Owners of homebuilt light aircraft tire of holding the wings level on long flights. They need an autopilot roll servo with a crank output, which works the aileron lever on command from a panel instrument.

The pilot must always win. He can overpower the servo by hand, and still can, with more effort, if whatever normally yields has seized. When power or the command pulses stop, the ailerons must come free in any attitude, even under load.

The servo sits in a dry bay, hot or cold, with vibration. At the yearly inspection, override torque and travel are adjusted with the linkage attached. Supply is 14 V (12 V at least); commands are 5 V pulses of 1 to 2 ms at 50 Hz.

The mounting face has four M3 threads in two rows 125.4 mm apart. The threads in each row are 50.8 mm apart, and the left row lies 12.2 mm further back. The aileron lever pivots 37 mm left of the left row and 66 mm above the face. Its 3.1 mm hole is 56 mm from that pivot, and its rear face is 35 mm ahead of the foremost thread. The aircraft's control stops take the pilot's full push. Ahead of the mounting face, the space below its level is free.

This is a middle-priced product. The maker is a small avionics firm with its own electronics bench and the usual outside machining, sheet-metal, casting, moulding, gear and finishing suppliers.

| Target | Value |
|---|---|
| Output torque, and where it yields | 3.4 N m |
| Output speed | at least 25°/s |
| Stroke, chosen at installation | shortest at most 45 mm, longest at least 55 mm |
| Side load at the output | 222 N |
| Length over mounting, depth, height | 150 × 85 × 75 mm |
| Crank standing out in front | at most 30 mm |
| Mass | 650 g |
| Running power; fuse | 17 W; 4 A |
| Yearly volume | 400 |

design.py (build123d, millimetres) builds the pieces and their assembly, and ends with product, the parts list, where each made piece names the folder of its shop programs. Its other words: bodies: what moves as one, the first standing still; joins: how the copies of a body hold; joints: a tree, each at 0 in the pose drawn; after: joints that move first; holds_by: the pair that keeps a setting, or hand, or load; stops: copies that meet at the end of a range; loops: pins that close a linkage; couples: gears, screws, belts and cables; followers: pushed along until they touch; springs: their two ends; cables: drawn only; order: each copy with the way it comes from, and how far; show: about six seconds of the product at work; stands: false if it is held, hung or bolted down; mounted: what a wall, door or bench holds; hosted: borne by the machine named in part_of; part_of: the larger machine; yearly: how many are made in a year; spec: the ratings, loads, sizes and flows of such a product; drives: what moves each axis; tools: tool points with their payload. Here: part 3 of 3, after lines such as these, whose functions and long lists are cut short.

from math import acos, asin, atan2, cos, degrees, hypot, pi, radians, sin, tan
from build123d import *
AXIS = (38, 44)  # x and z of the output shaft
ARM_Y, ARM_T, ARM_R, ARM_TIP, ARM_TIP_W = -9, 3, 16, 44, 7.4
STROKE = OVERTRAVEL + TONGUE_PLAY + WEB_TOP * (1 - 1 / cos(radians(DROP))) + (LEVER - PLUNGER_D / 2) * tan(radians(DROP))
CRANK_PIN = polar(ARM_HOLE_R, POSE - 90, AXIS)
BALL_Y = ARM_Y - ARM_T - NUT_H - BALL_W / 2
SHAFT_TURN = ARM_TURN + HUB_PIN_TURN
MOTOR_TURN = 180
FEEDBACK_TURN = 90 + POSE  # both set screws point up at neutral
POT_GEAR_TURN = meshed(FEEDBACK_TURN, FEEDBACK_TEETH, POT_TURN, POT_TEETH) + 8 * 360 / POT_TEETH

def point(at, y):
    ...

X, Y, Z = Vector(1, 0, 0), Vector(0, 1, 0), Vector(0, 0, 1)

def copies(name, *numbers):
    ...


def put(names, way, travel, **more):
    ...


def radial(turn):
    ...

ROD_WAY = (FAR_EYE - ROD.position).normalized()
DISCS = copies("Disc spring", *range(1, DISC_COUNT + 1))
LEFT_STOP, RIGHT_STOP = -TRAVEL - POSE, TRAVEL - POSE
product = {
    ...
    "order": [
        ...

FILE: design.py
        put(copies("Clinch nut", 1, 2), X, 5), put(copies("Clinch nut", 3, 4), -X, 5), put(copies("Stop stud", 1, 2), Y, 12),
        put(copies("Floor stud", 1, 2), -Z, 12),
        put(["Front bush-1", "Spring anchor-1", "Pivot stud-1", "Limit post-1", *copies("Pillar", 1, 2, 3)], Y, 10),
        put([*copies("Stud screw", 1, 2), *copies("Frame screw", 1, 2, 3)], -Y, 10),
        put("Bearing plate-1", -Y, 10), put(copies("Stop sleeve", 1, 2), -Y, 8),
        {"group": "shaft", "steps": [
            {"put": ["Output shaft-1"]}, put("Clutch flange-1", Y, 46), put("Clutch pin-1", radial(SHAFT_TURN), 20),
            *[put(name, Y, 44) for name in ("Friction washer-1", "Output gear-1", "Friction washer-2", "Pressure washer-1", *DISCS, "Torque nut-1")]]},
        put("@shaft", Y, 35),
        {"group": "pushrod", "steps": [
            {"put": ["Pushrod-1"]}, put("Jam nut-1", -ROD_WAY, 5), put("Jam nut-2", ROD_WAY, 5),
            put(["Rod end-1", "Rod end ball-1"], -ROD_WAY, 20), put(["Rod end-2", "Rod end ball-2"], ROD_WAY, 20),
            put("Safety washer-1", -Y, 5), put("Pivot screw-1", -Y, 22), put("Spacing nut-1", Y, 15),
            put("Safety washer-2", Y, 5), put("Pivot screw-2", Y, 22), put("Spacing nut-2", -Y, 15)]},
        {"group": "arm", "steps": [
            {"put": ["Hub-1"]}, put("Crank arm-1", -Y, 10), put("Stop plate-1", Y, 8),
            put(copies("Arm screw", 1, 2, 3, 4), -Y, 14), put(copies("Arm nut", 1, 2, 3, 4), Y, 6),
            put("@pushrod", -Y, 15), put("Washer-6", Y, 10), put("Locknut-6", Y, 10)]},
        {"group": "idler", "steps": [{"put": ["Idler pinion-1"]}, put("Idler wheel-1", Y, 6)]},
        {"group": "rocker", "steps": [
            {"put": ["Rocker-1"]}, put("Front pivot bush-1", -Y, 4), put("Rear pivot bush-1", Y, 4),
            put("@idler", Z, 30), put("Rocker pin-1", -Y, 22), put("E-clip-1", Z, 8), put("Motor pinion-1", -X, 25)]},
        {"group": "drive unit", "steps": [
            {"put": ["Bulkhead-1"]}, put([*copies("Standoff", 1, 2, 3, 4), "Clinch nut-5"], -Y, 12),
            put(["Rear bush-1", *copies("Pillar", 4, 5)], Y, 10), put(copies("Frame screw", 7, 8), -Y, 10),
            put(copies("Motor spacer", 1, 2, 3), -Y, 6), put("Motor plate-1", -Y, 6), put(copies("Spacer screw", 1, 2, 3), -Y, 18),
            put(copies("Washer", 3, 4, 5), Y, 8), put(copies("Locknut", 3, 4, 5), Y, 8),
            put(["Gearmotor-1", "Motor shaft-1"], Y, 24), put(copies("Motor screw", 1, 2, 3), -Y, 8),
            put("@rocker", -Y, 20), put("Pinion screw-1", radial(MOTOR_TURN), 8),
            put("Link collar-1", -Z, 6), put("Link spring-1", -Z, 16), put("Link sleeve-1", -Z, 20), put(["Solenoid-1", "Plunger-1"], Z, 40), put("Link screw-1", -Z, 28)]},
        put("@drive unit", Y, 75), put(copies("Frame screw", 4, 5, 6), Y, 10), put(copies("Solenoid screw", 1, 2), -Y, 8), put("Return spring-1", -X, 16),
        put("Brace-1", Z, 10), put("Frame screw-11", Y, 10),
        put("Thrust washer-1", -Y, 26), put("@arm", -Y, 26), put("Hub pin-1", radial(SHAFT_TURN), 20),
        put("Cable clip-1", Z, 10), put(copies("Washer", 1, 2), Z, 8), put(copies("Locknut", 1, 2), Z, 8),
        {"group": "large gear", "steps": [{"put": ["Gear hub-1"]}, put("Feedback gear-1", Y, 6)]},
        {"group": "small gear", "steps": [{"put": ["Gear hub-2"]}, put("Pot gear-1", Y, 6)]},
        put("@large gear", Y, 16), put("Gear screw-1", radial(FEEDBACK_TURN), 6),
        {"group": "sensor", "steps": [
            {"put": ["Pot plate-1"]}, put(["Potentiometer-1", "Pot shaft-1"], Y, 22), put("Pot nut-1", -Y, 20),
            put("@small gear", -Y, 12), put("Gear screw-2", radial(POT_GEAR_TURN), 6)]},
        put("@sensor", Y, 45), put(copies("Frame screw", 9, 10), Y, 10),
        {"group": "board", "steps": [{"put": ["Board-1"]}, put([f"{name} socket-1" for name in ("Supply", "Motor", "Solenoid", "Pot")], Y, 6)]},
        put("@board", Y, 40), put(copies("Board screw", 1, 2, 3, 4), Y, 8),
        put([f"{name} plug-1" for name in ("Supply", "Motor", "Solenoid", "Pot")], Y, 12),
        put(["Grommet-1", "Lead plug-1"], Z, 16),
        put("Lid-1", Z, 70), put(copies("Lid screw", 1, 2), -X, 8), put(copies("Lid screw", 3, 4), X, 8), put("Label-1", Z, 5),
        put(copies("Mounting washer", 1, 2, 3, 4), Z, 6), put(copies("Mounting screw", 1, 2, 3, 4), Z, 12),
        put("Aileron lever-1", -Y, 14), put("Washer-7", -Y, 12), put("Locknut-7", -Y, 12),
    ],
    "show": [
        {"move": {"plunger": -STROKE}, "seconds": 0.4}, {"move": {"plunger": 0}, "seconds": 0.3},
        {"move": {"crank": LEFT_STOP}, "seconds": 2.6}, {"move": {"crank": RIGHT_STOP}, "seconds": 3.3}, {"move": {"crank": 0}, "seconds": 0.7},
    ],
    "spec": {
        "grams": 650 + 25,
        "volts": 14, "watts": 17,
        "loads": [{"joint": "crank", "newton_metres": 3.4}, {"on": "Hub-1", "newtons": 222, "way": [1, 0, 0], "at": point(AXIS, ARM_Y)},
                  {"on": "Pivot screw-1", "newtons": 290, "way": list(ROD_WAY), "at": point(CRANK_PIN, BALL_Y)}],  # what the clutch passes to the rod at the left stop
    },
}
